**Kick-off: two-axis motion simulator turntable for the bench**

Small makers of gyroscopes, inertial units and flight controllers now book time on floor-standing machines to calibrate their products. They want a turntable on their own bench that turns a sensor through known angles and rates about two axes. We plan to build 60 a year.

What it has to do:

- Carry 10 kg in a 100 mm cube, with the centre of mass up to 25 mm from the cube's middle.
- Turn both axes endlessly at up to 300 deg/s and accelerate at 100 deg/s².
- Take up any angle within 20 arc seconds and return to it within 10.
- Bring 24 lines of 1 A each from the payload to a socket on the table, at any angle.
- Take our customers' fixtures, which bolt down with M6 screws at radii of 75, 100, 125 and 150 mm, every 45 degrees, on a face flat within 0.05 mm.
- Hold the payload face up with the power off, so that one person can bolt a sensor on.

What it has to fit:

- Bench space 650 mm wide, 400 mm deep and 550 mm high, moving parts and plugs included.
- At most 50 kg without payload, carried by two people.
- Our control cabinet, which stays as it is: two servo amplifiers of 48 V and 10 A peak each, a 24 V logic supply and two BiSS-C position inputs.
- Laboratories at 15 to 30 °C. IP20 is enough.

Parts and assembly labour together should stay under 16,000 euros a table. Processes and suppliers are open. Please come back with a layout, the torque budget for both axes, and an honest list of what still has to be tested.

The designer's answer:

## What the payload asks of each axis

The tilt axis is horizontal and the spin axis is square to the platter. The platter's face lies 6 mm behind the tilt axis, so the middle of a 100 mm cube lies 44 mm in front of it. With the centre of mass another 25 mm out, gravity asks 10 × 9.81 × 0.069 = 6.8 N m.

100 deg/s² is 1.75 rad/s². About 36 kg moves, payload included. If all of it sat at the greatest swept radius of 165 mm, it would need 36 × 0.165² × 1.75 = 1.7 N m.

With the spin axis horizontal, 25 mm of offset asks 2.5 N m. Acceleration adds at most 0.8 N m.

## Which axis goes inside

| Question | Chosen | Alternative | Why it loses |
|---|---|---|---|
| Order of axes | Fixed yoke, tilting cradle, spinning platter | Vertical turning axis under the yoke | The arms turn with it: beside a 316 mm platter, 400 of depth leaves 42 a side, and the tilt motor's stack alone is 50 long |
| Support | Two arms | One arm | 36 kg at 220 mm puts 78 N m on one arm and bearing set; two arms take about 180 N each |
| Payload height | Face 6 mm behind the tilt axis | Face 50 mm behind, cube centred | The spin housing then sweeps √(188² + 81²) = 205 mm, or 410 deep, over 400 |
| Drive | Motor directly on the shaft | Gearing | 20 arc seconds at a 60 mm gear radius is 6 µm, less than ordinary backlash |

## Balancing instead of bigger motors

Steel bars under the cradle's cheeks balance the spin unit. Four layers on each side weigh 7.1 kg with their screws and give 6.5 N m. For a centred 10 kg cube, taking off the outer three layers removes 5.0 N m against the cube's 4.3, so the difference of about 0.7 is left to the motor.

The bars sweep a radius of 157 mm. The yoke's slopes lie only 144 below the axis there, so each slope has a pocket 24 deep. The bars pass the pocket's rims by 7 mm, which settles the axis at 260 above the base plate.

## Torque against motor

| Axis | Steady need | With acceleration | Motor rated / peak |
|---|---|---|---|
| Tilt, all bars left on | 7.4 N m | 9.1 N m | 8.2 / 23 N m |
| Spin | 2.9 N m | 3.7 N m | 4.3 / 12 N m |

The steady figures include 0.4 N m for the platter's own fittings, and on the tilt axis 0.2 for imperfect balance. Friction in the bearings and slip rings isn't counted and has to be measured.

300 deg/s is only 50 rpm, so slow windings suit. The tilt motor gives 8.2 / 3 = 2.7 N m per ampere and about 14 V of back-EMF at full speed. Peak currents are 8.4 and 5.6 A.

## Bearings that let the cradle grow

On the left, a back-to-back pair of 40 × 62 × 12 angular contact bearings locates the cradle. On the right, a 40 × 52 × 7 ball bearing floats 0.5 mm in a steel sleeve against a wave washer. A cradle 10 °C warmer than the yoke grows 408 × 21.5e-6 × 10 = 0.09 mm between them.

The bearing loads, about 180 N a side, are small against ratings of 14 kN on the left and 4.5 on the right. The 40 mm journal comes from the 22 mm slip ring nested inside it. Mounted outboard, the slip ring would add more than 50 mm and leave about 30 of the 650 for cable bends.

The spin axis has a 50 × 72 × 12 pair in a steel sleeve, which grows with the bearings as the motor warms its aluminium housing.

## Reading 20 arc seconds

A 23-bit ring resolves 0.15 arc seconds. Eccentricity matters more: 5 µm at a track radius of 35 mm is 29 arc seconds. Each axis therefore has two opposed read heads, whose mean cancels it. The axes are squared by scraping the spin housing's seat, and the controller has to map what error remains.

## Holding the face up

An index plunger locks each axis with the power off. The tilt pin, 8 mm across, acts at a radius of 106; even the motor's peak torque puts only 23 / 0.106 = 217 N on it, of the 800 it bears. The spin pin, 10 mm across, rides on a land behind the platter and drops into one slot.

## Sixty a year: what is cast, turned and cut

A yoke milled from solid would start as a 461 × 212 × 341 block of 90 kg. Some 80 kg of it would become chips, and 60 a year doesn't pay for a die. Sand casting needs only a pattern and gives the pockets cheaply.

| Pieces | Material | Process and what it asks |
|---|---|---|
| Yoke, cradle | A356 | Sand cast; seats and bores milled |
| Base, connector box, handles, read head brackets, lock block | 6061-T6 | Milled; lock block's foot faced to each table |
| Platter | 7075-T6 | Turned, pocketed from the back, face turned afterwards, then scraped flat |
| Locating bar | 7075-T6 | Milled |
| Trunnions, spindle | 42CrMo4 | Turned from tempered bar; journals ground |
| Bearing sleeves, spacers, nuts, spin retainer | C45 | Turned; bearing seats and bearing spacers' faces ground |
| Motor and spin housings, hubs, decks, covers, lids | 6061-T6 | Turned, then drilled or milled |
| Caps, cable cover, slip ring bridges | 5052-H32 | Laser cut; cable cover bent once |
| Shims | 304 | Laser cut; two lapped to their bearings |
| Counterweights | S235 | Sawn, drilled, blackened |
| Trim weights | 304 | Turned |
| Slip ring couplings, weight pad | NBR rubber, card | Laser cut |
| Junction board | FR4 | Etched |

Both axes share the same encoder hub, read head bracket, bridge and coupling, which saves set-ups. Motors, bearings, encoders, slip rings, connectors, plungers and feet are bought.

## Wires through two endless joints

Payload lines run from the platter through the spin slip ring, along the cradle's web, through the left cheek, through the tilt slip ring and along a harness to the connector box. There are 32 lines of 2 A. The spin motor's phases use 10 A circuits in the tilt slip ring. The tilt motor's stator stands still and has its own lead.

The harness unplugs under the yoke's floor cap, the spin unit under the web's cable cover and the platter under its cap. Each can come off without cutting a wire.

## Getting a wide cradle into a one-piece yoke

With its trunnions on, the cradle wouldn't pass between arms 402 apart. So it goes in bare, 376 wide, and rests on a block. The trunnions come through the arm bores and are screwed to the cheeks. Bearings, tilt motor and tilt lock follow. The spin unit is built aside and bolted to the web with eight M6 screws, then the tilt sensors, platter and bars go on.

The magnets would pull the rotors against the stators, so a 16 mm pin guides the tilt rotor in, and a puller controls the spin rotor.

## Check against the brief

| Target | Verdict |
|---|---|
| 10 kg, 25 mm off centre | Met with the outer three bar layers off: at most 5.0 − 1.9 + 0.6 = 3.7 of 8.2 N m on tilt, whichever way the 25 mm lies; with all bars on it is 7.4, which leaves 0.8 for the unmeasured friction; 2.9 of 4.3 on spin |
| Endless, 300 deg/s | Met: no stops, motors rated for it |
| 100 deg/s² | Met: 9.1 of 23 N m, 3.7 of 12 |
| 20 arc seconds, return within 10 | To be tested |
| 24 lines of 1 A | Met: 32 of 2 A |
| M6 pattern | Met: 32 threads, six of them free once the locating bar, the trim weights and their pad are off |
| Face flat within 0.05 | To be tested |
| Face up, power off | Met by both locks |
| 650 × 400 × 550 | Met without the hood: 564 over cover and plugs, 358 over handles, 477 at the worst tilt; the swept radius of 165 leaves the hood 35 in front and behind and 73 above, its fit to be checked |
| 50 kg, two people | About 48 kg by the pieces' volumes, or 235 N a handle; the hood, carried apart, has only 2 kg left, so both are to be weighed |
| 48 V, 10 A, 24 V, BiSS-C | Met for current: 8.4 of 10 A at most. Open are the hood's interlock and the position inputs: each gets two chained read heads, and we have to ask you whether the cabinet can read both, average them and map their error |
| 15 to 30 °C | Expansion provided for; accuracy over the range to be tested |
| IP20 | To be tested; the harness leaves 9.5 mm each side in its channel's mouth |
| 16,000 euros | Not costed: before release the parts need quotes and the assembly, hand work included, needs its hours worked out; castings, shared sensor pieces and flat laser-cut covers serve it |

A trade-off I accept: lapped shims, a scraped seat, a scraped platter face and the lock block's faced foot take skilled hand work on every table.

Not settled: the spin motor's harness contacts, two to a phase, carry 2.8 A each at peak, against a rating of 3, and only if they share evenly. The 3.7 N m needed takes just 0.9 A each, so a lower current limit for that amplifier has to be worked out before release.

## Hands in an open gimbal

There is no brake. An unbalanced payload swings when power fails, and the locks hold only one position. The gimbal is open, so nobody may reach in while it is powered. A guard is missed so far: before release the table needs a clear lift-off hood, with the tilt lock's knob left outside so that its pin can be drawn after the hood is on. The gimbal sweeps 330 from front to back and the base plate is only 300 deep, so what the hood stands on has to be worked out, and how it passes the lock block without leaving a gap for fingers. An interlock must hold the hood until the 48 V is off and both axes are at rest, and keep the 48 V off until it is back; how that works with the unchanged cabinet has to be worked out. The model doesn't have the hood or its interlock yet.

design.py (build123d, millimetres) builds the pieces and their assembly, and ends with product, the parts list, where each made piece names the folder of its shop programs. Its other words: bodies: what moves as one, the first standing still; joins: how the copies of a body hold; joints: a tree, each at 0 in the pose drawn; after: joints that move first; holds_by: the pair that keeps a setting, or hand, or load; cables: drawn only; order: each copy with the way it comes from, and how far; show: about six seconds of the product at work; carries: the load of its use; yearly: how many are made in a year; spec: the ratings, loads, sizes and flows of such a product; drives: what moves each axis; tools: tool points with their payload; tolerances: datums, sizes and fits that matter, by piece. Part 1 of 4:

FILE: design.py
"""Benchtop two-axis rate and position table: a fixed yoke, a tilting cradle and a spinning platter, both driven directly."""
import math
from functools import cache
from typing import NamedTuple

from build123d import *


# ---------------------------------------------------------------- pose
TILT = 26
SPIN = -100

# ---------------------------------------------------------------- threads and holes
PITCH = {2: 0.4, 2.5: 0.45, 3: 0.5, 4: 0.7, 5: 0.8, 6: 1, 8: 1.25, 10: 1.5, 16: 1.5, 20: 1.5}  # M16 and M20 are fine
TAP_DRILL = {2: 1.6, 2.5: 2.05, 3: 2.5, 4: 3.3, 5: 4.2, 6: 5, 8: 6.8, 10: 8.5, 16: 14.5, 20: 18.5}
CLEARANCE = {2: 2.4, 2.5: 2.9, 3: 3.4, 4: 4.5, 5: 5.5, 6: 6.6, 10: 11}
COUNTERBORE = {4: 8, 5: 9.5, 6: 11, 10: 25}
HEAD = {2: 3.8, 2.5: 4.5, 3: 5.5, 4: 7, 5: 8.5, 6: 10, 10: 16}  # ISO 4762
HEX_KEY = {2: 1.5, 2.5: 2, 3: 2.5, 4: 3, 5: 4, 6: 5, 10: 8}
SUNK_HEAD, SUNK_KEY = 2.24, {3: 2, 4: 2.5}  # ISO 10642: the head is 2.24 d across
DRILL_POINT, REAM_STOCK, REAM_RUN_OUT = 140, 0.2, 1.5
REAM_DRILL = {16: 15.75}
SLIP, EASY, PLAY, BOND = 0.02, 0.05, 0.1, 0.05  # off a ground pilot, off a turned one, off a spigot that is dowelled or clocked in with a dial gauge, round a bonded stator
PIN_PRESS, RACE_PRESS, BUSH_SQUEEZE = 0.02, 0.01, 0.5  # interference of a dowel, of a bearing on its k5 journal, of a rubber bush
LEAD_IN = 0.5


class Holes(NamedTuple):
    """Like holes. Each place is a mouth, with z out of the metal; size is the screw's or the pin's."""
    kind: str  # tapped, reamed, drilled, clear, counterbored or countersunk
    size: float
    places: list
    depth: float
    through: bool = True
    recess: float = 0

    @property
    def seats(self):
        return [place * Pos(0, 0, -self.recess) for place in self.places]

    @property
    def bore(self):
        """Diameter of the first drill."""
        if self.kind == "tapped":
            return TAP_DRILL[self.size]
        if self.kind == "reamed":
            return REAM_DRILL.get(round(self.size), round(self.size) - REAM_STOCK)
        return self.size if self.kind == "drilled" else CLEARANCE[self.size]

    @property
    def drilled(self):
        """How far the first drill's full diameter goes."""
        return self.depth + (0 if self.through else {"tapped": 3 * PITCH.get(self.size, 0), "reamed": REAM_RUN_OUT}.get(self.kind, 0))


def polar(r, angle):
    return (r * math.cos(math.radians(angle)), r * math.sin(math.radians(angle)))


def circle_of(d, count, start=0):
    return [polar(d / 2, start + 360 * k / count) for k in range(count)]


def corners(x, y):
    return [(x, y), (-x, y), (-x, -y), (x, -y)]


def above(z, points):
    return [Pos(x, y, z) for x, y in points]


def below(z, points):
    return [Pos(x, y, z) * Rot(180, 0, 0) for x, y in points]


def side(sign, s=0, z=0):
    """A frame on the tilt axis, s out from the middle on the left (-1) or right (1): its z points outward, its x up."""
    return Plane((sign * s, 0, z), x_dir=(0, 0, 1), z_dir=(sign, 0, 0)).location


def on(frame, places):
    return [frame * place for place in places]


def radial(d, z, angles):
    return [Rot(0, 0, a) * Pos(d / 2, 0, z) * Rot(0, 90, 0) for a in angles]


# ---------------------------------------------------------------- base
BASE_W, BASE_D, BASE_T, BASE_R, BASE_Z = 350, 300, 20, 8, 32
BASE_TOP = BASE_Z + BASE_T
FEET = corners(147, 121)
BASE_POCKET_X, BASE_POCKET_Y, BASE_POCKET_DEPTH = (92, 160), (-104, 104), 13
FOOT_D, FOOT_RIM, FOOT_CONE_D, FOOT_CONE, FOOT_H, FOOT_M = 48, 9, 26, 18, 88, 10
NUT_H, NUT_AF, WASHER_T, WASHER_D, SPRING_WASHER_T, SPRING_WASHER_D = 8.4, 16, 2, 20, 2.2, 18
HANDLE_W, HANDLE_OUT, HANDLE_T, HANDLE_CORNER, HANDLE_BAR, HANDLE_GAP, HANDLE_R = 104, 29, 18, 16, 5, 74, 3.5
HANDLE_HOLES = [(-44.5, 0), (44.5, 0)]
HANDLE_SEATS = [Rot(0, 0, a) * Pos(0, -BASE_D / 2, BASE_T / 2) * Rot(90, 0, 0) for a in (0, 180)]

# ---------------------------------------------------------------- yoke (its origin is the middle of its underside)
AXIS_H = 260
AXIS_Z = BASE_TOP + AXIS_H
YOKE_D, FLOOR_T, FOOT_X, FLOOR_X, ARM_IN, ARM_OUT = 180, 30, 175, 101, 201, 229
ARM_TOP, ARM_CORNER = AXIS_H + 81, 40
KNEE_IN, KNEE_OUT = FLOOR_T + ARM_IN - FLOOR_X, FLOOR_T + ARM_OUT - FOOT_X  # both slopes lie at 45 degrees
BULGE_X, BULGE, BULGE_R, BLEND = 75, 16, 4, 10
BLEND_RUN = BLEND * math.tan(math.pi / 8)  # from a corner of the profile to the end of its blend
RIM, SLOPE_POCKET, SLOPE_STEP, SLOPE_R, SLOPE_HOLE_D, SLOPE_HOLE_X = 12, 24, 3, 4, 46, 184
ARM_POCKET_Z, ARM_POCKET_DEPTH, ARM_RIB, POCKET_R = (95, 178), 16, 12, 10
BOSS_D, BOSS_OUT = 152, 232
LEFT_BORE, RIGHT_BORE = 84, 122
WELL_D, WELL_ROOM_D, WELL_ROOM_H, CHANNEL_W, CHANNEL_H = 84, 130, 22, 32, 18  # cable ways, wide enough for the harness plug
CAP_T, FLOOR_CAP_D, FLOOR_CAP_SINK = 3, 100, 2.5
RECESSES = circle_of(160, 8, 22.5)
LEVEL_AT, LEVEL_H, LEVEL_SINK = RECESSES[1], 8, 10
YOKE_BOLTS = [p for p in RECESSES if p != LEVEL_AT]
YOKE_PINS, PIN_SLOT_RUN = [(-50, 96), (50, -96)], 1  # the first stands in a hole of the sole, the second in a slot
SOLE_POCKET_X, SOLE_POCKET_Y, SOLE_POCKET_DEPTH = (105, 160), (24, 78), 19
TIE_Z, MOTOR_TIE_Z = 156, 130

# ---------------------------------------------------------------- cradle (its origin is where the axes cross; z runs along the spin axis, away from the payload)
CRADLE_D, CHEEK_IN, CHEEK_OUT, CHEEK_END, CHEEK_CORNER = 236, 162, 186, -52, 32
WEB_IN, WEB_OUT, WEB_CORNER, WEB_R = 40, 65, 15, 12
SEAT_D, SEAT_OUT, CHEEK_BORE = 72, 188, 40
CHEEK_RIM, CHEEK_RIB, CHEEK_POCKET_DEPTH, CHEEK_HOLE_D, CHEEK_HOLE_AT = 12, 40, 16, 28, (5, 73.5)
CHEEK_CAP_D, CHEEK_CAP_SINK = 66, 2
WEB_BORE = 118
WEB_POCKET_X, WEB_POCKET_Y, WEB_POCKET_DEPTH, WEB_RING_D = (12, 158), (26, 108), 20, 174  # so deep that the empty cradle balances with all its bars on
CLAMP_HOLES = corners(115, 55)  # screws hold the casting by these while it is milled
WAY_W, WAY_L, WAY_X, WAY_R, WAY_FLOOR = 16, 20, 174, 67, 49  # cable way up the left cheek and along the web; a micro-D connector passes it end first
STRIP_W, STRIP_T, STRIP_END, STRIP_LEG = 50, 1.5, 83, 18  # its cover
LINK_X, LINK_ROOM, LINK_SLOT, LINK_R, LINK_PLAY = -127, 44, 44, 3.5, 0.5  # the spin unit's plug and socket lie under it, their flanges in a cross slot
STRIP_HOLES = [(-x, y) for x in (95, 160) for y in (-18, 18)]
BAR, BAR_LONG, BAR_MIDDLE, BAR_SHORT, BAR_PITCH = 25, 235, 180, 80, 48
BAR_X = (CHEEK_IN + CHEEK_OUT) / 2
BAR_SCREWS = [(0, 1.5 * BAR_PITCH), (0, -0.5 * BAR_PITCH)]  # the next bar lies end for end

# ---------------------------------------------------------------- bought units
TILT_BEARING, SPIN_BEARING, FLOAT_BEARING = (40, 62, 12, 6.35, 18), (50, 72, 12, 6.35, 20), (40, 52, 7, 3, 28)  # bore, outside, width, ball, balls
RACE_W, SPACER_W, RING_LAND = 12, 6, 6.5  # a shoulder stands half a land over each ring
PAIR_W = 2 * RACE_W + SPACER_W
NIP, COVER_SHIM = 0.2, 0.5  # a face that must not seat stands back; a bearing cover's shim is lapped on assembly until the cover nips the outer rings by 0.03
NUT_W, NUT_WALL, NUT_PITCH, RELIEF_W, RELIEF, RELIEF_UNDER = 8, 6, 1.5, 3.15, 2.4, 1.5
MOTOR_D, MOTOR_GAP_D, MOTOR_GAP, MOTOR_BORE, MOTOR_RIM, MOTOR_END, MAGNET_END, MOTOR_SLOTS, MOTOR_POLES = 115, 87, 0.6, 72, 2.8, 6.5, 2, 24, 28
TILT_STACK, SPIN_STACK = 50, 25
WINDING_ROOM, ROTOR_SHOULDER = 111.4, 78
RING_D, RING_BORE, RING_T = 76, 50, 3
HEAD_R, HEAD_ARC, HEAD_T = (32, 49), 28, 1.6
CAPSULE_D, CAPSULE_HEAD_D, CAPSULE_HEAD_H, CAPSULE_SHAFT_D, CAPSULE_SHAFT_L, CAPSULE_FLAT = 22, 44, 7, 12, 10, 5
TILT_CAPSULE, SPIN_CAPSULE, ROTOR_PLUG = 68, 50, 22
CLIP_D, CLIP_BORE, CLIP_T, FLOAT = 53.5, 49, 1.6, 0.5  # groove of a snap ring SB 52; the bearing can float this far each way
WAVE_D, WAVE_BORE, WAVE_T, WAVE_H, WAVE_PRESS, WAVES = 51.5, 47, 0.5, 1.5, 0.2, 3  # a wave washer takes the play out of the floating bearing and keeps its outer ring from creeping
MOTOR_PLUG, MOTOR_SOCKET, MOTOR_PLUG_IN = (9.8, 8.3, 14), (11.5, 9.5, 17), 6  # wire-to-wire pair of 3.0 pitch: width, height, length


class MicroD(NamedTuple):
    """Sizes to MIL-DTL-83513, each as length and width."""
    flange: tuple
    body: tuple
    shell: tuple
    pitch: float


MICRO_37, MICRO_51 = MicroD((37.72, 7.82), (27.94, 6.86), (27.96, 6.35), 32.13), MicroD((36.45, 8.92), (26.67, 7.87), (26.7, 7.52), 30.86)
MICRO_FLANGE, MICRO_BODY, MICRO_SHELL, MICRO_WALL, JACK_AF, JACK_HEAD = 2.36, 3.56, 4.95, 0.86, 3.2, 2.6
MICRO_BACK = MICRO_SHELL / 2 + MICRO_FLANGE + MICRO_BODY  # from the middle of a mated pair to its wires


# ---------------------------------------------------------------- locks: an index plunger holds each axis for loading and carrying
class Plunger(NamedTuple):
    """Sizes of an index plunger; thread is the length under its hexagon, tip the chamfer of its pin."""
    m: float
    pin: float
    travel: float
    thread: float
    flats: float
    hexagon: float
    knob_d: float
    knob_h: float
    tip: float


TILT_LOCK = Plunger(16, 8, 8, 26, 19, 8, 31, 29, 0.6)
SPIN_LOCK = Plunger(20, 10, 10, 33, 22, 10, 33, 32, 0.8)  # it reaches the platter from the web's outer face, where a spanner takes its hexagon
LOCK_GAP, LOCK_DEPTH, LOCK_BUSH_D, LOCK_BUSH_L = 1, 9, 12, 10  # the bush is DIN 179 A
TILT_LOCK_R, SPIN_LOCK_R = 106, 137.5  # behind the right arm, level with the axis; in the web, between two payload holes
LOCK_FIT, LOCK_SLOT_RUN = 0.5, 0.5  # fitting stock on the block's foot; radial room each way in the platter's slot
LOCK_NOSE = CHEEK_OUT - LOCK_DEPTH + LOCK_BUSH_L + LOCK_GAP
LOCK_SEAT, LOCK_BLOCK_L, LOCK_BLOCK_END, LOCK_SCREW_PITCH, LOCK_SCREW_AT = YOKE_D / 2 - 2, 48, 15, 34, ARM_IN + 6.5

# ---------------------------------------------------------------- sensor deck, alike on both axes
SHAFT_BORE, SHAFT_STEP, SHAFT_END_D, HUB_GRIP, HUB_T = 24, 22, 38, 5, 12
HUB_SCREWS, HUB_PIN, RING_SCREWS, CAPSULE_SCREWS = circle_of(31, 4, 45), [(-15.5, 0)], circle_of(56, 6), circle_of(34, 3)
HUB_WELL_D, HUB_WELL = 40, 6
DECK_BORE, DECK_DROP = 80, 1  # the deck lies 1 under the encoder ring
BRACKET_R, BRACKET_ARC, BRACKET_T, SHIM_T = (40, 55), 47, 4, 0.5
BRACKET_SCREWS, HEAD_SCREWS, HEAD_PINS = ([polar(r, -a), polar(r, a)] for r, a in ((48, 40), (45, 22), (45, 13)))
SENSOR_TURN = 60  # the leads pass between a post and a bracket
HEAD_ANGLES = (SENSOR_TURN, SENSOR_TURN + 180)  # two opposed read heads, whose mean is free of the ring's and the bearings' runout
POSTS, POST_D, TILT_POST, SPIN_POST, BRIDGE_W, BRIDGE_T, BRIDGE_EYE = [(0, -48), (0, 48)], 6, 20, 14, 12, 3, 14
COUPLING_T, COUPLING_SQUEEZE, COUPLING_SLIT = 6, 0.6, 0.6  # slit, to go round the slip ring's leads

# ---------------------------------------------------------------- tilt axis: stations outward from the middle, hidden ones
FLANGE_D, FLANGE_T, PILOT_L = 70, 10, 5
TRUNNION_SCREWS, TRUNNION_PIN = circle_of(56, 6, 30), [(-28, 0)]
LEFT_RACE = 205
LEFT_NUT = LEFT_RACE + PAIR_W
LEFT_HUB = LEFT_NUT + NUT_W + 1
SLEEVE_D, SLEEVE_T, SLEEVE_NOSE = 110, 8, 202
LEFT_RETAINER = BOSS_OUT + SLEEVE_T
LEFT_DECK = LEFT_HUB + HUB_T - DECK_DROP
LEFT_CAPSULE = LEFT_DECK + TILT_POST - CAPSULE_HEAD_H
LEFT_COUPLING = LEFT_CAPSULE - TILT_CAPSULE - CAPSULE_SHAFT_L + 1
SLEEVE_SCREWS, RETAINER_SCREWS = circle_of(97, 6, 30), circle_of(97, 6)
COVER_D, COVER_END, COVER_WALL, COVER_FLANGE_D, COVER_FLANGE_T, COVER_TIP_D, COVER_BEVEL = 130, 289, 3, 150, 4, 110, 12
COVER_SCREWS = circle_of(140, 4, 45)
HARNESS_D, HARNESS_OUT, HARNESS_HOLE, GROMMET_WALL = 13, 263, 22, COVER_WALL + 1.2  # the harness plug passes the hole end first
MOTOR_CABLE_D, MOTOR_CABLE_OUT, MOTOR_CABLE_HOLE, MOTOR_CABLE_SLOT = 5, 259, 10, 6  # the slot takes the lead as the stator slides in
HOUSING_D, HOUSING_FLATS, HOUSING_IN, HOUSING_WALL, HOUSING_END, LID_T = 150, 124, 193, 5, 266, 3
HOUSING_SCREWS, HOUSING_PINS = circle_of(134, 4, 45), circle_of(136, 2, 30)
MOTOR_LID_SCREWS = [polar(66, a) for a in (-20, 20, 160, 200)]
SHIELD_D, SHIELD_T, SHIELD_PILOT, SHIELD_BOSS, SHIELD_END = 106, 4, 80, 61, 215
SHIELD_SCREWS = circle_of(94, 6)
RIGHT_RACE, RIGHT_HUB, RIGHT_END, RIGHT_STACK = 203, 216, 250, 205.5
FLOAT_LAND, FLOAT_JOURNAL_END = 43.5, RIGHT_RACE + FLOAT_BEARING[2] + 1
FLOAT_JOURNAL, HUB_SEAT = FLOAT_BEARING[0] + RACE_PRESS, FLOAT_BEARING[0] - EASY
FLOAT_BORE = FLOAT_BEARING[1]  # H6, in which the outer ring slides as the cradle warms
TILT_HUB_SCREWS, TILT_HUB_PIN, TILT_HUB_JACKS, TILT_HUB_FLANGE = circle_of(32, 6, 30), [(16, 0)], circle_of(32, 2, 120), 3
GUIDE_D, GUIDE_L, GUIDE_BORE, GUIDE_LAND = 16, 80, 16.2, 25  # a pin in the rotor hub is 15 into the trunnion before the magnets reach the stack

# ---------------------------------------------------------------- spin axis: stations from the tilt axis, hidden ones
PLATTER_D, PLATTER_T, PLATTER_FACE, PLATTER_EDGE, PLATTER_BORE, PLATTER_CAP_D, SCRIBE_D, SCRIBE = 316, 25, 6, 1.5, 56, 80, 225, 0.4
PLATTER_BACK = PLATTER_FACE + PLATTER_T
ROWS, ROW_RADII = 8, (75, 100, 125, 150)
PLATTER_SCREWS, PLATTER_PIN = circle_of(100, ROWS), [polar(50, -67.5)]
PLATTER_POCKET_R, PLATTER_RIB, PLATTER_POCKET_DEPTH, PLATTER_POCKET_CORNER = (66, 132), 16, 15, 8  # outside the pockets the lock's pin rides on a land until it meets its slot
PLATTER_CAP_SINK = CAP_T + 0.4  # cap and screws lie under the face, whatever the sheet measures
SOCKET_ANGLE, SOCKET_R = 112.5, 145
SOCKET_ROOM, SOCKET_ROOM_R, SOCKET_WAY_W = (10, 31), 3, 6
PAYLOAD_CABLE_D, PAYLOAD_TIE_R, PAYLOAD_TIE_OUT, PAYLOAD_TIE_DROP = 5, 111, 8, 12  # a tie keeps the cable down in its pocket, clear of the lock
FENCE_ANGLE, FENCE_R, FENCE_L, FENCE_H = -67.5, (126, 148), 140, 28
WEIGHT_D, WEIGHT_H, WEIGHTS, PAD_D, PAD_T = 50, 35, [polar(ROW_RADII[0], a) for a in (90, 135)], 66, 0.3
SPINDLE_D, SPINDLE_T, SPINDLE_PILOT, SPINDLE_PILOT_L, SPINDLE_MOUTH = 114, 8, 70, 3, 36
SPIN_RACE = 44
SPIN_NUT = SPIN_RACE + PAIR_W
SPIN_FLOOR, SPIN_RETAINER_T, SPIN_RETAINER_D = SPIN_NUT + 1, 3, MOTOR_GAP_D - 1  # the retainer comes out through the bonded stator
SPIN_STATOR = SPIN_NUT + NUT_W + 1
SPIN_HUB = SPIN_STATOR + SPIN_STACK + MAGNET_END
SPINDLE_TIP = SPIN_HUB + HUB_GRIP - NIP  # short, so that the encoder hub's screws clamp the rotor hub and the key has no backlash to rattle in
SPIN_DECK, SPIN_DECK_T, DECK_SPIGOT = SPIN_HUB + HUB_T - DECK_DROP, 5, 6
SPIN_CAPSULE_AT = SPIN_DECK + SPIN_POST - CAPSULE_HEAD_H
SPIN_COUPLING = SPIN_CAPSULE_AT - SPIN_CAPSULE - CAPSULE_SHAFT_L + 1
KEY_W, KEY_L, KEY_SINK, KEY_AT = 6, 20, 3.5, SPIN_STATOR + 13
DRUM_D, DRUM_WALL, DRUM_SEAM, DRUM_LID, DRUM_TOP, DRUM_MOUTH, DRUM_SCREW_Z = 162, 3, 94, 139, 144, 140, 100
DRUM_PILOT_L, DRUM_FLOOR, DRUM_STEP, DECK_D = 8, 70, 105, 140
DRUM_POCKET_W, DRUM_POCKET_ARC, DRUM_POCKET_FLOOR, DRUM_WAY_ARC, DRUM_POCKETS = 12, 19, 86, 9, [5 + 60 * k for k in range(6)]
SPIN_SLEEVE_D, SPIN_SLEEVE_NECK, SPIN_SLEEVE_FLANGE, SPIN_SLEEVE_T, SPIN_SLEEVE_SCREWS = 86, 80, 104, 4, circle_of(95, 6, 30)
DRUM_ANGLES = [20 + 30 * k for k in range(12)]
DRUM_BOLTS, DRUM_PIN, DRUM_LID_SCREWS = circle_of(140, 8, 22.5), [(70, 0)], circle_of(150, 6)
SPIN_RETAINER_SCREWS, DECK_SCREWS, SPIN_HUB_PULLS = circle_of(78, 6), circle_of(128, 6, 35), circle_of(56, 2, 90)
LEAD_R, LEAD_NOTCH, MOTOR_LINK_R, MOTOR_LINK_ANGLE = 50, 10, 62, -45  # the spin motor's lead rises through the deck and unplugs on it

# ---------------------------------------------------------------- connector box and well
BOX_L, BOX_H, BOX_OUT, BOX_WALL, BOX_Z, BOX_ROOM, BOX_THROAT, BOX_R = 180, 44, 38, 6, 60, (34, 40), 19, 6.5
BOX_SOCKETS, BOX_SCREWS, BOX_RUN, BOX_RELIEF = [(0, 65), (0, 0), (0, -65)], corners(15.5, 32.5), 15, 4
BOX_END = Pos(0, -BOX_L / 2, 17) * Rot(90, 0, 0)  # the tilt motor's socket, in the rear wall
SOCKET_FLANGE, SOCKET_FLANGE_T, SOCKET_D, SOCKET_NOSE, SOCKET_TAIL, SOCKET_HOLES = 31, 2.5, 22, 14, 7, corners(12.3, 12.3)  # MIL-DTL-38999 shell 15, square flange
SOCKET_THREAD, SOCKET_LEAD = 25.4, 2.54
PLUG_D, PLUG_AT, PLUG_RING, PLUG_SHELL_D, PLUG_SHELL, PLUG_CLAMP, PLUG_BOOT = 31, 6, 25, 26, 44, 49, 56
BOARD_L, BOARD_W, BOARD_T, BOARD_R, BOARD_AT, BOARD_LIFT = 40, 28, 1.6, 1.5, (13, -12), 5  # it lifts out through the well
BOARD_HOLES, BOARD_PLUG_Y = [(-16, -10), (16, -10)], 3.5
COUPLER_X = -30  # the harness plug and its socket are joined above the well and tied down in it
TIE_T, TIE_W, TIE_DROP, TIE_OUT, MOTOR_TIE_OUT, TIE_EYE = 1.2, 3.6, 7, 12, 8, 8


# ---------------------------------------------------------------- features
def outline(points):
    """(diameter, z) corners of a turned section; a third figure chamfers that corner."""
    out = []
    for k, (d, z, *edge) in enumerate(points):
        if not edge:
            out.append((d / 2, z))
            continue
        for other in (points[k - 1], points[(k + 1) % len(points)]):
            run = math.hypot((other[0] - d) / 2, other[1] - z)
            out.append((d / 2 + (other[0] - d) / 2 * edge[0] / run, z + (other[1] - z) * edge[0] / run))
    return out


def section(points):
    return Face(Wire.make_polygon([(r, 0, z) for r, z in outline(points)]))


def tube(outside, bore, z0, z1, edge=0.3):
    return [(bore, z0, edge), (outside, z0, edge), (outside, z1, edge), (bore, z1, edge)]


def drill(*patterns):
    """Cuts holes into the part that is being built."""
    for h in patterns:
        mouth = {"tapped": [(h.size, 0), (h.size, -h.depth)], "reamed": [(h.size, 0), (h.size, -h.depth)],
                 "counterbored": [(COUNTERBORE.get(h.size), 0), (COUNTERBORE.get(h.size), -h.recess), (h.bore, -h.recess)],
                 "countersunk": [(SUNK_HEAD * h.size + 2 * h.recess, 0), (h.bore, (h.bore - SUNK_HEAD * h.size) / 2 - h.recess)]}.get(h.kind, [(h.bore, 0)])
        if h.kind in ("tapped", "reamed"):
            rest = [] if h.through else [(h.bore, -h.depth), (h.bore, -h.drilled)]
        else:
            rest = [(h.bore, -h.drilled)]
        point = 0 if h.through else h.bore / 2 / math.tan(math.radians(DRILL_POINT / 2))
        with Locations(*h.places):
            add(Solid.revolve(section([(0, 0), *mouth, *rest, (0, -h.drilled - point)]), 360, Axis.Z), mode=Mode.SUBTRACT)


def bore(frame, d, z0, z1, lead=0.0):
    """A round room from z0 to z1 along the frame's z, with a lead-in at z1."""
    mouth = [(d, z1 - lead), (d + 2 * lead, z1)] if lead else [(d, z1)]
    add(frame * Solid.revolve(section([(0, z0), (d, z0), *mouth, (0, z1)]), 360, Axis.Z), mode=Mode.SUBTRACT)


def sink(frame, sketch, depth):
    """A pocket under the frame's face."""
    extrude(frame * sketch, amount=depth, dir=-Plane(frame).z_dir, mode=Mode.SUBTRACT)


def rounded(points, r):
    with BuildSketch(mode=Mode.PRIVATE) as shape:
        Polygon(*points, align=None)
        fillet(shape.vertices(), r)
    return shape.sketch


def slot(a, b, width):
    with BuildSketch(mode=Mode.PRIVATE) as shape:
        SlotCenterPoint((Vector(a) + Vector(b)) / 2, b, width)
    return shape.sketch


def turn(points, *angles):
    return [tuple(Vector(p).rotate(Axis.Z, a))[:2] for a in angles for p in points]


def sector(radii, arc, r):
    with BuildSketch(mode=Mode.PRIVATE) as shape:
        Circle(radii[1])
        Circle(radii[0], mode=Mode.SUBTRACT)
        Polygon((0, 0), polar(3 * radii[1], -arc), polar(3 * radii[1], arc), align=None, mode=Mode.INTERSECT)
        fillet(shape.vertices(), r)
    return shape.sketch


def panel(xs, ys):
    return rounded([(xs[0], ys[0]), (xs[1], ys[0]), (xs[1], ys[1]), (xs[0], ys[1])], POCKET_R)


def four_panels(xs, ys):
    return [panel(sorted(a * x for x in xs), sorted(b * y for y in ys)) for a, b in corners(1, 1)]


def mirrored(half):
    return half + [(-x, y) for x, y in reversed(half)]


def turned(points, *patterns):
    with BuildPart() as piece:
        revolve(section(points), Axis.Z)
        drill(*patterns)
    return piece.part


HERE, FLIP = Location(), Rot(180, 0, 0)


def tie_eye(width):
    """The screw of the tie round a connector of this width."""
    return Pos(-width / 2 - TIE_T - TIE_EYE, 0)


COUPLER_TIE = Pos(COUPLER_X + MICRO_BACK - MICRO_BODY + TIE_W / 2, 0) * Rot(0, 0, 90)
MOTOR_LINK = Rot(0, 0, MOTOR_LINK_ANGLE) * Pos(MOTOR_LINK_R, 0)

# ---------------------------------------------------------------- base, box and handles
BASE_FEET = Holes("clear", FOOT_M, above(BASE_T, FEET), BASE_T)
BASE_LIFTING = Holes("tapped", 8, above(BASE_T, corners(98, 133)), BASE_T)
BASE_YOKE = Holes("tapped", 10, above(BASE_T, YOKE_BOLTS), BASE_T)
BASE_PINS = Holes("reamed", 6 - PIN_PRESS, above(BASE_T, YOKE_PINS), 8, False)
BASE_WELL = Holes("tapped", 3, on(Pos(*BOARD_AT), above(BASE_T, BOARD_HOLES)) + [Pos(0, 0, BASE_T) * COUPLER_TIE * tie_eye(MICRO_51.body[0])], 8, False)
BASE_HANDLES = [Holes("tapped", 5, on(seat, above(0, HANDLE_HOLES)), 12, False) for seat in HANDLE_SEATS]
BASE_BOX = Holes("tapped", 4, on(side(1, BASE_W / 2, BOX_Z - BASE_Z), above(0, [p for p in BOX_SCREWS if p[0] < 0])), 10, False)


def base_outline():
    return rounded(corners(BASE_W / 2, BASE_D / 2), BASE_R)


def make_base_plate():
    with BuildPart() as plate:
        extrude(base_outline(), BASE_T)
        chamfer(plate.faces().filter_by(Axis.Z).edges(), LEAD_IN)
        for half_turn in (HERE, Rot(0, 0, 180)):
            sink(half_turn * FLIP, panel(BASE_POCKET_X, BASE_POCKET_Y), BASE_POCKET_DEPTH)
        drill(BASE_FEET, BASE_LIFTING, BASE_YOKE, BASE_PINS, BASE_WELL, *BASE_HANDLES, BASE_BOX)
    return plate.part


HANDLE_SCREWS = Holes("counterbored", 5, above(HANDLE_OUT, HANDLE_HOLES), HANDLE_OUT, recess=HANDLE_OUT - 10)


def handle_outline():
    """Seen from above: x along the base's edge, y out from it."""
    w, gap, inside = HANDLE_W / 2, HANDLE_GAP / 2, HANDLE_OUT - HANDLE_BAR
    with BuildSketch(mode=Mode.PRIVATE) as shape:
        Polygon(*mirrored([(w, 0), (w, HANDLE_OUT - HANDLE_CORNER), (w - HANDLE_CORNER, HANDLE_OUT)]), align=None)
        Polygon(*mirrored([(gap, 0), (gap, inside - 2 * HANDLE_BAR), (gap - HANDLE_BAR, inside)]), align=None, mode=Mode.SUBTRACT)
        fillet(shape.vertices().filter_by(lambda v: v.Y > 0), HANDLE_R)
    return shape.sketch


def make_handle():
    with BuildPart() as handle:
        extrude(Plane.XZ * handle_outline(), HANDLE_T / 2, both=True)
        chamfer(handle.faces().filter_by(Axis.Y).edges(), 1)
        drill(HANDLE_SCREWS)
    return handle.part


BOX_FIXING = Holes("counterbored", 4, above(BOX_OUT, BOX_SCREWS), BOX_OUT, recess=5)
BOX_FLANGES = Holes("tapped", 3, [p for x, y in BOX_SOCKETS for p in on(Pos(x, y), above(BOX_OUT, SOCKET_HOLES))], BOX_WALL)
BOX_OPENINGS = Holes("drilled", SOCKET_D + 1, above(BOX_OUT, BOX_SOCKETS), BOX_WALL)
BOX_END_FLANGE = Holes("tapped", 3, on(BOX_END, above(0, SOCKET_HOLES)), BOX_WALL)
BOX_END_OPENING = Holes("drilled", SOCKET_D + 1, [BOX_END], BOX_WALL)


def box_outline():
    return rounded(corners(BOX_H / 2, BOX_L / 2), 2)


def box_room():
    with BuildSketch(mode=Mode.PRIVATE) as room:
        with Locations(*BOX_SOCKETS):
            Rectangle(*BOX_ROOM)
        Rectangle(BOX_THROAT, 2 * BOX_SOCKETS[0][1])
        fillet(room.vertices().filter_by(lambda v: abs(v.X) > BOX_THROAT / 2 + 1), BOX_R)
    return room.sketch


def make_connector_box():
    with BuildPart() as box:
        extrude(box_outline(), BOX_OUT)
        chamfer(box.edges().group_by(Axis.Z)[-1], LEAD_IN)
        with BuildSketch(Plane.XZ):  # a chamfer clears the yoke's blend
            Polygon((BOX_H / 2 - BOX_RELIEF, 0), (BOX_H / 2, 0), (BOX_H / 2, BOX_RELIEF), align=None)
        extrude(amount=BOX_L / 2, both=True, mode=Mode.SUBTRACT)
        extrude(box_room(), BOX_OUT - BOX_WALL, mode=Mode.SUBTRACT)
        drill(BOX_FIXING, BOX_FLANGES, BOX_OPENINGS, BOX_END_FLANGE, BOX_END_OPENING)
    return box.part


def cap_screws(d, pitch_d, start):
    return d, Holes("countersunk", 3, above(CAP_T, circle_of(pitch_d, 4, start)), CAP_T)


FLOOR_CAP, CHEEK_CAP, PLATTER_CAP = cap_screws(FLOOR_CAP_D, 92, 0), cap_screws(CHEEK_CAP_D, 57, 45), cap_screws(PLATTER_CAP_D, 70, 0)
CAP_PLAY = 0.6


def centres(holes):
    return [(p.position.X, p.position.Y) for p in holes.places]


def cap(d, screws):
    with BuildPart() as disc:
        with BuildSketch():
            Circle((d - CAP_PLAY) / 2)
        extrude(amount=CAP_T)
        drill(screws)
    return disc.part


def make_floor_cap():
    return cap(*FLOOR_CAP)


def make_cheek_cap():
    return cap(*CHEEK_CAP)


def make_platter_cap():
    return cap(*PLATTER_CAP)


def make_junction_board():
    with BuildPart() as board:
        with BuildSketch():
            RectangleRounded(BOARD_L, BOARD_W, BOARD_R)
            with Locations(*BOARD_HOLES):
                Circle(3.2 / 2, mode=Mode.SUBTRACT)
        extrude(amount=BOARD_T)
    return board.part


# ---------------------------------------------------------------- yoke
YOKE_LEFT, YOKE_RIGHT = side(-1, BOSS_OUT, AXIS_H), side(1, ARM_OUT, AXIS_H)
YOKE_FIXING = Holes("counterbored", 10, above(FLOOR_T, YOKE_BOLTS), FLOOR_T, recess=18)
YOKE_DOWEL = Holes("reamed", 6 + SLIP, below(0, YOKE_PINS[:1]), 10, False)
YOKE_CAP = Holes("tapped", 3, above(FLOOR_T - FLOOR_CAP_SINK, centres(FLOOR_CAP[1])), FLOOR_T - FLOOR_CAP_SINK - WELL_ROOM_H)
YOKE_SLEEVE = Holes("tapped", 5, on(YOKE_LEFT, above(0, SLEEVE_SCREWS)), 13, False)
YOKE_COVER = Holes("tapped", 3, on(YOKE_LEFT, above(0, COVER_SCREWS)), 10, False)
YOKE_TIES = [Holes("tapped", 4, [side(s, ARM_OUT, z)], 10, False) for s, z in ((-1, TIE_Z), (1, MOTOR_TIE_Z))]
YOKE_HOUSING = Holes("tapped", 6, on(YOKE_RIGHT, above(0, HOUSING_SCREWS)), 14, False)
YOKE_HOUSING_PINS = Holes("reamed", 5 - PIN_PRESS, on(YOKE_RIGHT, above(0, HOUSING_PINS)), 9, False)
YOKE_LOCK = Holes("tapped", 5, [Pos(LOCK_SCREW_AT, LOCK_SEAT, AXIS_H + s * LOCK_SCREW_PITCH / 2) * Rot(-90, 0, 0) for s in (-1, 1)], 14, False)
YOKE_BOX = Holes("tapped", 4, on(side(1, FOOT_X, BOX_Z - BASE_TOP), above(0, [p for p in BOX_SCREWS if p[0] > 0])), 10, False)
YOKE_HALF = [(FOOT_X, 0), (FOOT_X, FLOOR_T), (ARM_OUT, KNEE_OUT), (ARM_OUT, ARM_TOP), (ARM_IN, ARM_TOP), (ARM_IN, KNEE_IN), (FLOOR_X, FLOOR_T)]
SLOPE_SHIFT = SLOPE_POCKET * math.sqrt(2)
SLOPE_SECTION = [(FLOOR_X - BLEND_RUN, FLOOR_T), (FLOOR_X, FLOOR_T), (FLOOR_X + SLOPE_STEP, FLOOR_T - SLOPE_STEP), (FLOOR_X + SLOPE_SHIFT - SLOPE_STEP, FLOOR_T - SLOPE_STEP),
                 (ARM_IN, KNEE_IN - SLOPE_SHIFT), (ARM_IN, KNEE_IN + BLEND_RUN), (FLOOR_X - BLEND_RUN, KNEE_IN + BLEND_RUN)]
SLOPE_HOLE = Plane((SLOPE_HOLE_X, 0, FLOOR_T + SLOPE_HOLE_X - FLOOR_X - SLOPE_SHIFT), z_dir=(-1, 0, 1)).location


def arm_pockets():
    """In the frame of an arm's outer face."""
    return [panel([z - AXIS_H for z in ARM_POCKET_Z], ys) for ys in ((ARM_RIB / 2, YOKE_D / 2 - RIM), (RIM - YOKE_D / 2, -ARM_RIB / 2))]


def slope_room():
    """The pocket in the right-hand slope, through which the counterweights swing."""
    with BuildPart(mode=Mode.PRIVATE) as room:
        with BuildSketch(Plane.XZ):
            Polygon(*SLOPE_SECTION, align=None)
        extrude(amount=YOKE_D / 2 - RIM, both=True)
        floor = room.faces().sort_by(Axis((0, 0, 0), (1, 0, -1)))[-1]
        fillet(floor.edges().filter_by(Axis.Y, reverse=True), SLOPE_R)
    return room.part


def floor_outline(out):
    """Seen from above, with its bulges, as far as out to each side."""
    half = [(BULGE_X - BULGE, YOKE_D / 2 + BULGE), (BULGE_X, YOKE_D / 2), (out, YOKE_D / 2)]
    with BuildSketch(mode=Mode.PRIVATE) as shape:
        Polygon(*mirrored([(x, -y) for x, y in half] + half[::-1]), align=None)
        fillet(shape.vertices().filter_by(lambda v: abs(v.X) < out - 1), BULGE_R)
    return shape.sketch


def lock_seat():
    """A shallow notch in the right arm's rear edge, in the frame of its outer face."""
    return slot((-LOCK_BLOCK_L / 2, -LOCK_SEAT - POCKET_R), (LOCK_BLOCK_L / 2, -LOCK_SEAT - POCKET_R), 2 * POCKET_R)


def dowel_slot():
    """It points at the other dowel."""
    first, second = (Vector(p) for p in YOKE_PINS)
    run = (second - first).normalized() * PIN_SLOT_RUN
    return slot(second - run, second + run, 6 + EASY)


def make_yoke():
    with BuildPart() as yoke:
        with BuildSketch(Plane.XZ) as profile:
            Polygon(*mirrored(YOKE_HALF), align=None)
            fillet(profile.vertices().filter_by(lambda v: 1 < v.Y < AXIS_H), BLEND)
        extrude(amount=YOKE_D / 2, both=True)
        chamfer(yoke.edges().filter_by(Axis.X).group_by(Axis.Z)[-1], ARM_CORNER)
        extrude(floor_outline(FLOOR_X), FLOOR_T)
        with BuildSketch(Plane(YOKE_LEFT)):
            Circle(BOSS_D / 2)
        extrude(amount=ARM_OUT - BOSS_OUT)
        for half_turn in (HERE, Rot(0, 0, 180)):
            add(half_turn * slope_room(), mode=Mode.SUBTRACT)
            bore(half_turn * SLOPE_HOLE, SLOPE_HOLE_D, -2 * SLOPE_POCKET, 1)
            for pocket in arm_pockets():
                sink(half_turn * YOKE_RIGHT, pocket, ARM_POCKET_DEPTH)
        bore(YOKE_LEFT, LEFT_BORE, ARM_IN - BOSS_OUT, 0, LEAD_IN)
        bore(YOKE_RIGHT, RIGHT_BORE, ARM_IN - ARM_OUT, 0, LEAD_IN)
        bore(HERE, WELL_ROOM_D, 0, WELL_ROOM_H)
        bore(HERE, WELL_D, 0, FLOOR_T)
        bore(HERE, FLOOR_CAP_D, FLOOR_T - FLOOR_CAP_SINK, FLOOR_T)
        bore(Pos(*LEVEL_AT), COUNTERBORE[10], FLOOR_T - LEVEL_SINK, FLOOR_T)
        for pocket in four_panels(SOLE_POCKET_X, SOLE_POCKET_Y):
            sink(FLIP, pocket, SOLE_POCKET_DEPTH)
        Box(2 * FOOT_X, CHANNEL_W, 2 * CHANNEL_H, mode=Mode.SUBTRACT)
        sink(YOKE_RIGHT, lock_seat(), ARM_OUT - ARM_IN)
        extrude(dowel_slot(), YOKE_DOWEL.depth, mode=Mode.SUBTRACT)
        drill(YOKE_FIXING, YOKE_DOWEL, YOKE_CAP, YOKE_SLEEVE, YOKE_COVER, *YOKE_TIES, YOKE_HOUSING, YOKE_HOUSING_PINS, YOKE_BOX, YOKE_LOCK)
    return yoke.part


LOCK_BLOCK_FOOT = TILT_LOCK_R - LOCK_SEAT
LOCK_BLOCK_THREAD = Holes("tapped", TILT_LOCK.m, [Pos(0, 0, TILT_LOCK.thread)], TILT_LOCK.thread)
LOCK_BLOCK_FIXING = Holes("clear", 5, [Pos(s * LOCK_SCREW_PITCH / 2, -LOCK_BLOCK_END, LOCK_SCREW_AT - LOCK_NOSE) * Rot(90, 0, 0) for s in (-1, 1)], LOCK_BLOCK_FOOT + LOCK_BLOCK_END)


def lock_block_outline():
    """Before its foot is faced to suit the height of the bush over the seat, which slip gauges give under a pin in the bush."""
    x, foot = LOCK_BLOCK_L / 2, LOCK_BLOCK_FOOT + LOCK_FIT
    return rounded([(-x, -LOCK_BLOCK_END), (x, -LOCK_BLOCK_END), (x, foot), (-x, foot)], 2)


def make_lock_block():  # its screws are tightened with the pin in its bush and the platter level
    with BuildPart() as block:
        extrude(lock_block_outline(), TILT_LOCK.thread)
        split(bisect_by=Plane.XZ.offset(-LOCK_BLOCK_FOOT), keep=Keep.TOP)
        drill(LOCK_BLOCK_THREAD, LOCK_BLOCK_FIXING)
    return block.part


# ---------------------------------------------------------------- cradle and counterweights
SIDES = (-1, 1)
CRADLE_TRUNNIONS = [Holes("tapped", 5, on(side(s, SEAT_OUT), above(0, TRUNNION_SCREWS)), 13, False) for s in SIDES]
CRADLE_DOWELS = [Holes("reamed", 4 - PIN_PRESS, on(side(s, SEAT_OUT), above(0, TRUNNION_PIN)), 7, False) for s in SIDES]
CRADLE_CAPS = [Holes("tapped", 3, on(side(s, SEAT_OUT), above(0, centres(CHEEK_CAP[1]))), SEAT_OUT - CHEEK_IN - CHEEK_CAP_SINK) for s in SIDES]
CRADLE_CAP_RELIEFS = [Holes("drilled", 4, holes.places, 15, False) for holes in CRADLE_CAPS]  # under the trunnion's flange, for the tap's shank
CRADLE_BARS = Holes("tapped", 6, [p for s in SIDES for p in on(Pos(s * BAR_X, 0), below(CHEEK_END, BAR_SCREWS))], 14, False)
CRADLE_DRUM = Holes("counterbored", 6, below(WEB_IN, DRUM_BOLTS), WEB_OUT - WEB_IN, recess=7)
CRADLE_DRUM_PIN = Holes("reamed", 5 - PIN_PRESS, above(WEB_OUT, DRUM_PIN), 7, False)
CRADLE_STRIP = Holes("tapped", 3, above(WEB_OUT, STRIP_HOLES), 7, False)
CRADLE_CLAMPS = Holes("clear", 6, above(WEB_OUT, CLAMP_HOLES), WEB_OUT - WEB_IN)
CRADLE_BUSH = Holes("reamed", LOCK_BUSH_D - PIN_PRESS, [side(1, CHEEK_OUT) * Pos(0, TILT_LOCK_R)], LOCK_DEPTH, False)  # meets the pin with the platter face up
CRADLE_LOCK = Holes("tapped", SPIN_LOCK.m, above(WEB_OUT, [(SPIN_LOCK_R, 0)]), WEB_OUT - WEB_IN)
WAY_END, LINK_DEPTH = CHEEK_BORE / 4, MICRO_51.flange[1] + LINK_PLAY
CRADLE_HALF = [(CHEEK_IN, WEB_IN), (CHEEK_IN, CHEEK_END), (CHEEK_OUT, CHEEK_END), (CHEEK_OUT, WEB_OUT - WEB_CORNER), (CHEEK_OUT - WEB_CORNER, WEB_OUT)]
CHEEK_HOLES = [(CHEEK_HOLE_AT[0], s * CHEEK_HOLE_AT[1]) for s in SIDES]


def cheek_pockets(s):
    """In the frame of a cheek's outer face. One on the right stops short of the lock's bush."""
    def points(edge):
        return [(low, CHEEK_RIB), (WEB_IN, CHEEK_RIB), (WEB_IN, edge), (low + corner, edge), (low, edge - corner)]
    low, edge, corner = CHEEK_END + CHEEK_RIM, CRADLE_D / 2 - CHEEK_RIM, CHEEK_CORNER - CHEEK_RIM / 2
    return [rounded(points(TILT_LOCK_R - LOCK_BUSH_D if s > 0 else edge), POCKET_R), rounded([(x, -y) for x, y in reversed(points(edge))], POCKET_R)]


def web_pockets():
    with BuildSketch(mode=Mode.PRIVATE) as pockets:
        with Locations(*corners(sum(WEB_POCKET_X) / 2, sum(WEB_POCKET_Y) / 2)):
            Rectangle(WEB_POCKET_X[1] - WEB_POCKET_X[0], WEB_POCKET_Y[1] - WEB_POCKET_Y[0])
        Circle(WEB_RING_D / 2, mode=Mode.SUBTRACT)
        fillet(pockets.vertices(), POCKET_R)
    return pockets.sketch


def web_groove():
    return slot((-WAY_X, 0), (-WAY_R - 3, 0), WAY_W)


def cheek_way():
    return slot((-WAY_X, (WAY_W - WAY_L) / 2), (-WAY_X, (WAY_L - WAY_W) / 2), WAY_W)


def link_room():
    with BuildSketch(mode=Mode.PRIVATE) as room:
        with Locations((LINK_X, 0)):
            RectangleRounded(LINK_ROOM, MICRO_51.body[0] + 2 * LINK_PLAY, LINK_R)
        with Locations((LINK_X + JACK_HEAD / 2, 0)):
            RectangleRounded(MICRO_SHELL + 2 * MICRO_FLANGE + JACK_HEAD + 2 * LINK_PLAY, LINK_SLOT, LINK_R)
    return room.sketch


def make_cradle():
    with BuildPart() as cradle:
        with BuildSketch(Plane.XZ) as profile:
            Polygon(*mirrored(CRADLE_HALF), align=None)
            fillet(profile.vertices().filter_by(lambda v: abs(v.Y - WEB_IN) < 0.1), WEB_R)
        extrude(amount=CRADLE_D / 2, both=True)
        chamfer(cradle.edges().filter_by(Axis.X).group_by(Axis.Z)[0], CHEEK_CORNER)
        for s in SIDES:
            with BuildSketch(Plane(side(s, CHEEK_OUT))):
                Circle(SEAT_D / 2)
            extrude(amount=SEAT_OUT - CHEEK_OUT)
            for pocket in cheek_pockets(s):
                sink(side(s, CHEEK_OUT), pocket, CHEEK_POCKET_DEPTH)
            for x, y in CHEEK_HOLES:
                bore(side(s) * Pos(x, y), CHEEK_HOLE_D, CHEEK_IN, CHEEK_OUT)
            bore(side(s), CHEEK_BORE, CHEEK_IN, SEAT_OUT, LEAD_IN)
            bore(side(s), CHEEK_CAP_D, CHEEK_IN - CHEEK_CAP_SINK, CHEEK_IN + CHEEK_CAP_SINK)
        bore(HERE, WEB_BORE, WEB_IN, WEB_OUT, LEAD_IN)
        for room, depth in ((web_pockets(), WEB_POCKET_DEPTH), (web_groove(), WEB_OUT - WAY_FLOOR), (cheek_way(), WEB_OUT - WAY_END), (link_room(), LINK_DEPTH)):
            sink(Pos(0, 0, WEB_OUT), room, depth)
        drill(*CRADLE_TRUNNIONS, *CRADLE_DOWELS, *CRADLE_CAPS, *CRADLE_CAP_RELIEFS, CRADLE_BARS, CRADLE_DRUM, CRADLE_DRUM_PIN, CRADLE_STRIP, CRADLE_CLAMPS, CRADLE_BUSH, CRADLE_LOCK)
    return cradle.part


STRIP_SCREWS = Holes("clear", 3, above(STRIP_T, STRIP_HOLES), STRIP_T)
STRIP_R = 3
STRIP_BEND = CHEEK_OUT - WEB_CORNER + 0.5  # the inside radius clears the web's corner


def make_cable_cover():
    with BuildPart() as cover:
        with BuildSketch(Plane.XZ) as profile:
            knee, tip = Vector(-STRIP_BEND, 0), Vector(-STRIP_BEND, 0) + Vector(polar(STRIP_LEG, 225))
            Polygon((-STRIP_END, 0), (-STRIP_END, STRIP_T), knee + Vector(-STRIP_T * math.tan(math.pi / 8), STRIP_T), tip + Vector(polar(STRIP_T, 135)), tip, knee, align=None)
            fillet(profile.vertices().sort_by_distance(knee)[0], STRIP_R)
            fillet(profile.vertices().group_by(Axis.Y)[-1].sort_by(Axis.X)[0], STRIP_R + STRIP_T)
        extrude(amount=STRIP_W / 2, both=True)
        drill(STRIP_SCREWS)
    return cover.part


BAR_FIXING = Holes("counterbored", 6, below(-BAR, BAR_SCREWS), BAR, recess=7)
BAR_NEXT = Holes("tapped", 6, below(-BAR, [(x, -y) for x, y in BAR_SCREWS]), 14, False)
BAR_LAST = BAR_FIXING._replace(places=below(-BAR, [(0, -s * BAR_PITCH / 2) for s in SIDES]))
BAR_EDGE, BAR_BEVEL = 0.5, 2


def counterweight(length, *patterns):
    with BuildPart() as bar:
        Box(BAR, length, BAR, align=(Align.CENTER, Align.CENTER, Align.MAX))
        fillet(bar.edges().filter_by(Axis.Y), BAR_EDGE)
        with BuildSketch() as ends:
            Rectangle(BAR, length)
            chamfer(ends.vertices(), BAR_BEVEL)
        extrude(amount=-BAR, mode=Mode.INTERSECT)
        drill(*patterns)
    return bar.part


def make_long_counterweight():
    return counterweight(BAR_LONG, BAR_FIXING, BAR_NEXT)


def make_middle_counterweight():
    return counterweight(BAR_MIDDLE, BAR_FIXING, BAR_NEXT)


def make_short_counterweight():
    return counterweight(BAR_SHORT, BAR_LAST)


# ---------------------------------------------------------------- shafts, nuts and spacers
def journal(bearing, race):
    """Shoulder, seat of a bearing pair, relief, locknut thread and the step down to the end."""
    d, end = bearing[0], race + PAIR_W - RELIEF_UNDER
    return [(d + RING_LAND - 1, race), (d, race), (d, end), (d - RELIEF, end), (d - RELIEF, end + RELIEF_W), (d, end + RELIEF_W), (d, race + PAIR_W + NUT_W + 1, LEAD_IN), (SHAFT_END_D - SLIP, race + PAIR_W + NUT_W + 1)]


def shifted(points, z):
    return [(d, at - z, *edge) for d, at, *edge in points]

TRUNNION_FLANGE = [(CHEEK_BORE - SLIP, SEAT_OUT - PILOT_L, LEAD_IN), (CHEEK_BORE - SLIP, SEAT_OUT), (FLANGE_D, SEAT_OUT, LEAD_IN), (FLANGE_D, SEAT_OUT + FLANGE_T, LEAD_IN)]
TRUNNION_FIXING = Holes("counterbored", 5, above(FLANGE_T, TRUNNION_SCREWS), FLANGE_T, recess=5.5)
TRUNNION_DOWEL = Holes("reamed", 4 + SLIP, below(0, TRUNNION_PIN), FLANGE_T)
LEFT_TRUNNION = shifted([*TRUNNION_FLANGE, (TILT_BEARING[0] + RING_LAND - 1, SEAT_OUT + FLANGE_T), *journal(TILT_BEARING, LEFT_RACE), (SHAFT_END_D - SLIP, LEFT_HUB + HUB_GRIP, LEAD_IN),
                         (SHAFT_BORE, LEFT_HUB + HUB_GRIP, LEAD_IN), (SHAFT_BORE, LEFT_COUPLING), (SHAFT_STEP, LEFT_COUPLING), (SHAFT_STEP, SEAT_OUT - PILOT_L, 1)], SEAT_OUT)
LEFT_TRUNNION_END = Holes("tapped", 3, above(LEFT_HUB + HUB_GRIP - SEAT_OUT, HUB_SCREWS), 7, False)
LEFT_TRUNNION_PIN = Holes("reamed", 3 - PIN_PRESS, above(LEFT_HUB + HUB_GRIP - SEAT_OUT, HUB_PIN), 5.5, False)
RIGHT_TRUNNION = shifted([*TRUNNION_FLANGE, (FLOAT_LAND, SEAT_OUT + FLANGE_T), (FLOAT_LAND, RIGHT_RACE), (FLOAT_JOURNAL, RIGHT_RACE), (FLOAT_JOURNAL, FLOAT_JOURNAL_END),
                          (HUB_SEAT, FLOAT_JOURNAL_END + 1), (HUB_SEAT, RIGHT_END, LEAD_IN), (GUIDE_BORE, RIGHT_END, 1), (GUIDE_BORE, RIGHT_END - GUIDE_LAND, LEAD_IN),
                          (SHAFT_BORE, RIGHT_END - GUIDE_LAND), (SHAFT_BORE, SEAT_OUT - PILOT_L, LEAD_IN)], SEAT_OUT)
RIGHT_TRUNNION_END = Holes("tapped", 4, above(RIGHT_END - SEAT_OUT, TILT_HUB_SCREWS), 9, False)
RIGHT_TRUNNION_PIN = Holes("reamed", 4 - PIN_PRESS, above(RIGHT_END - SEAT_OUT, TILT_HUB_PIN), 6, False)
SPINDLE = shifted([(SPINDLE_PILOT - SLIP, PLATTER_BACK - SPINDLE_PILOT_L, LEAD_IN), (SPINDLE_PILOT - SLIP, PLATTER_BACK), (SPINDLE_D, PLATTER_BACK, LEAD_IN), (SPINDLE_D, PLATTER_BACK + SPINDLE_T, LEAD_IN),
                   (SPIN_BEARING[0] + RING_LAND - 1, PLATTER_BACK + SPINDLE_T), *journal(SPIN_BEARING, SPIN_RACE), (SHAFT_END_D - SLIP, SPINDLE_TIP, LEAD_IN), (SHAFT_BORE, SPINDLE_TIP, LEAD_IN),
                   (SHAFT_BORE, SPIN_COUPLING), (SHAFT_STEP, SPIN_COUPLING), (SHAFT_STEP, SPIN_COUPLING - 3), (SPINDLE_MOUTH, SPIN_COUPLING - 11), (SPINDLE_MOUTH, PLATTER_BACK - SPINDLE_PILOT_L, 1)], PLATTER_BACK)
SPINDLE_PLATTER = Holes("tapped", 6, below(0, PLATTER_SCREWS), SPINDLE_T)
SPINDLE_PIN = Holes("reamed", 5 + SLIP, below(0, PLATTER_PIN), SPINDLE_T)
SPINDLE_END = Holes("tapped", 3, above(SPINDLE_TIP - PLATTER_BACK, HUB_SCREWS), 7, False)
SPINDLE_END_PIN = Holes("reamed", 3 - PIN_PRESS, above(SPINDLE_TIP - PLATTER_BACK, HUB_PIN), 5.5, False)
KEYSEAT = Pos(SHAFT_END_D / 2, 0, KEY_AT - PLATTER_BACK) * Rot(0, 90, 0)


def key_outline():
    with BuildSketch(mode=Mode.PRIVATE) as key:
        SlotOverall(KEY_L, KEY_W)
    return key.sketch


def make_left_trunnion():
    return turned(LEFT_TRUNNION, TRUNNION_FIXING, TRUNNION_DOWEL, LEFT_TRUNNION_END, LEFT_TRUNNION_PIN)


def make_right_trunnion():
    return turned(RIGHT_TRUNNION, TRUNNION_FIXING, TRUNNION_DOWEL, RIGHT_TRUNNION_END, RIGHT_TRUNNION_PIN)


def make_spindle():
    with BuildPart() as spindle:
        revolve(section(SPINDLE), Axis.Z)
        sink(KEYSEAT, key_outline(), KEY_SINK)
        drill(SPINDLE_PLATTER, SPINDLE_PIN, SPINDLE_END, SPINDLE_END_PIN)
    return spindle.part


def locknut(bearing):
    d, outside = bearing[0], bearing[0] + 2 * NUT_WALL
    return ([(d, 0, 0.3), (d + RING_LAND, 0), (outside, 1), (outside, NUT_W, LEAD_IN), (d, NUT_W, 0.3)],
            Holes("drilled", 3, above(NUT_W, circle_of(d + NUT_WALL, 4)), 4, False))  # for a pin spanner


TILT_LOCKNUT, SPIN_LOCKNUT = locknut(TILT_BEARING), locknut(SPIN_BEARING)
TILT_SPACERS, SPIN_SPACERS = ((tube(d + RING_LAND, d + PLAY, 0, SPACER_W), tube(outside - PLAY, outside - RING_LAND, 0, SPACER_W)) for d, outside, *_ in (TILT_BEARING, SPIN_BEARING))  # ground alike: the preload is in the bearings
FLOAT_SPACER = tube(FLOAT_LAND + 0.5, FLOAT_BEARING[0] + PLAY, 0, RIGHT_HUB - RIGHT_RACE - FLOAT_BEARING[2] - NIP)  # keeps the pressed ring from walking; the hub seats on the shaft's end


def make_tilt_locknut():
    return turned(*TILT_LOCKNUT)


def make_spin_locknut():
    return turned(*SPIN_LOCKNUT)


def make_tilt_inner_spacer():
    return turned(TILT_SPACERS[0])


def make_tilt_outer_spacer():
    return turned(TILT_SPACERS[1])


def make_spin_inner_spacer():
    return turned(SPIN_SPACERS[0])


def make_spin_outer_spacer():
    return turned(SPIN_SPACERS[1])


def make_rotor_spacer():
    return turned(FLOAT_SPACER)


# ---------------------------------------------------------------- left-hand side: bearings, encoder and slip ring
def bearing_seat(bearing, mouth, race, nose):
    """From the mouth of the bore down to the labyrinth lip, which runs half a millimetre off the shaft."""
    d, outside = bearing[:2]
    return [(outside, mouth, LEAD_IN), (outside, race), (outside - RING_LAND, race), (outside - RING_LAND, race - 1), (d + RING_LAND, race - 1), (d + RING_LAND, nose, 0.3)]


BEARING_SLEEVE = shifted([(LEFT_BORE - SLIP, SLEEVE_NOSE, 1), (LEFT_BORE - SLIP, BOSS_OUT), (SLEEVE_D, BOSS_OUT, LEAD_IN), (SLEEVE_D, LEFT_RETAINER, LEAD_IN),
                          *bearing_seat(TILT_BEARING, LEFT_RETAINER, LEFT_RACE, SLEEVE_NOSE)], BOSS_OUT)
SLEEVE_FIXING = Holes("counterbored", 5, above(SLEEVE_T, SLEEVE_SCREWS), SLEEVE_T, recess=5.2)
SLEEVE_RETAINER = Holes("tapped", 4, above(SLEEVE_T, RETAINER_SCREWS), SLEEVE_T)
TILT_DECK_T = LEFT_DECK - LEFT_RETAINER
TILT_DECK = shifted([(TILT_BEARING[1] - PLAY, LEFT_NUT, LEAD_IN), (TILT_BEARING[1] - PLAY, LEFT_RETAINER + COVER_SHIM), (SLEEVE_D, LEFT_RETAINER + COVER_SHIM, LEAD_IN), (SLEEVE_D, LEFT_DECK, LEAD_IN),
                     (DECK_BORE, LEFT_DECK, LEAD_IN), (DECK_BORE, LEFT_HUB - 1), (TILT_BEARING[1] - RING_LAND, LEFT_HUB - 1), (TILT_BEARING[1] - RING_LAND, LEFT_NUT, 0.3)], LEFT_RETAINER)
TILT_DECK_FIXING = Holes("counterbored", 4, above(TILT_DECK_T, RETAINER_SCREWS), TILT_DECK_T - COVER_SHIM, recess=6)
DECK_TAPS, DECK_PINS = turn(BRACKET_SCREWS, *HEAD_ANGLES) + turn(POSTS, SENSOR_TURN), turn(HEAD_PINS, *HEAD_ANGLES)
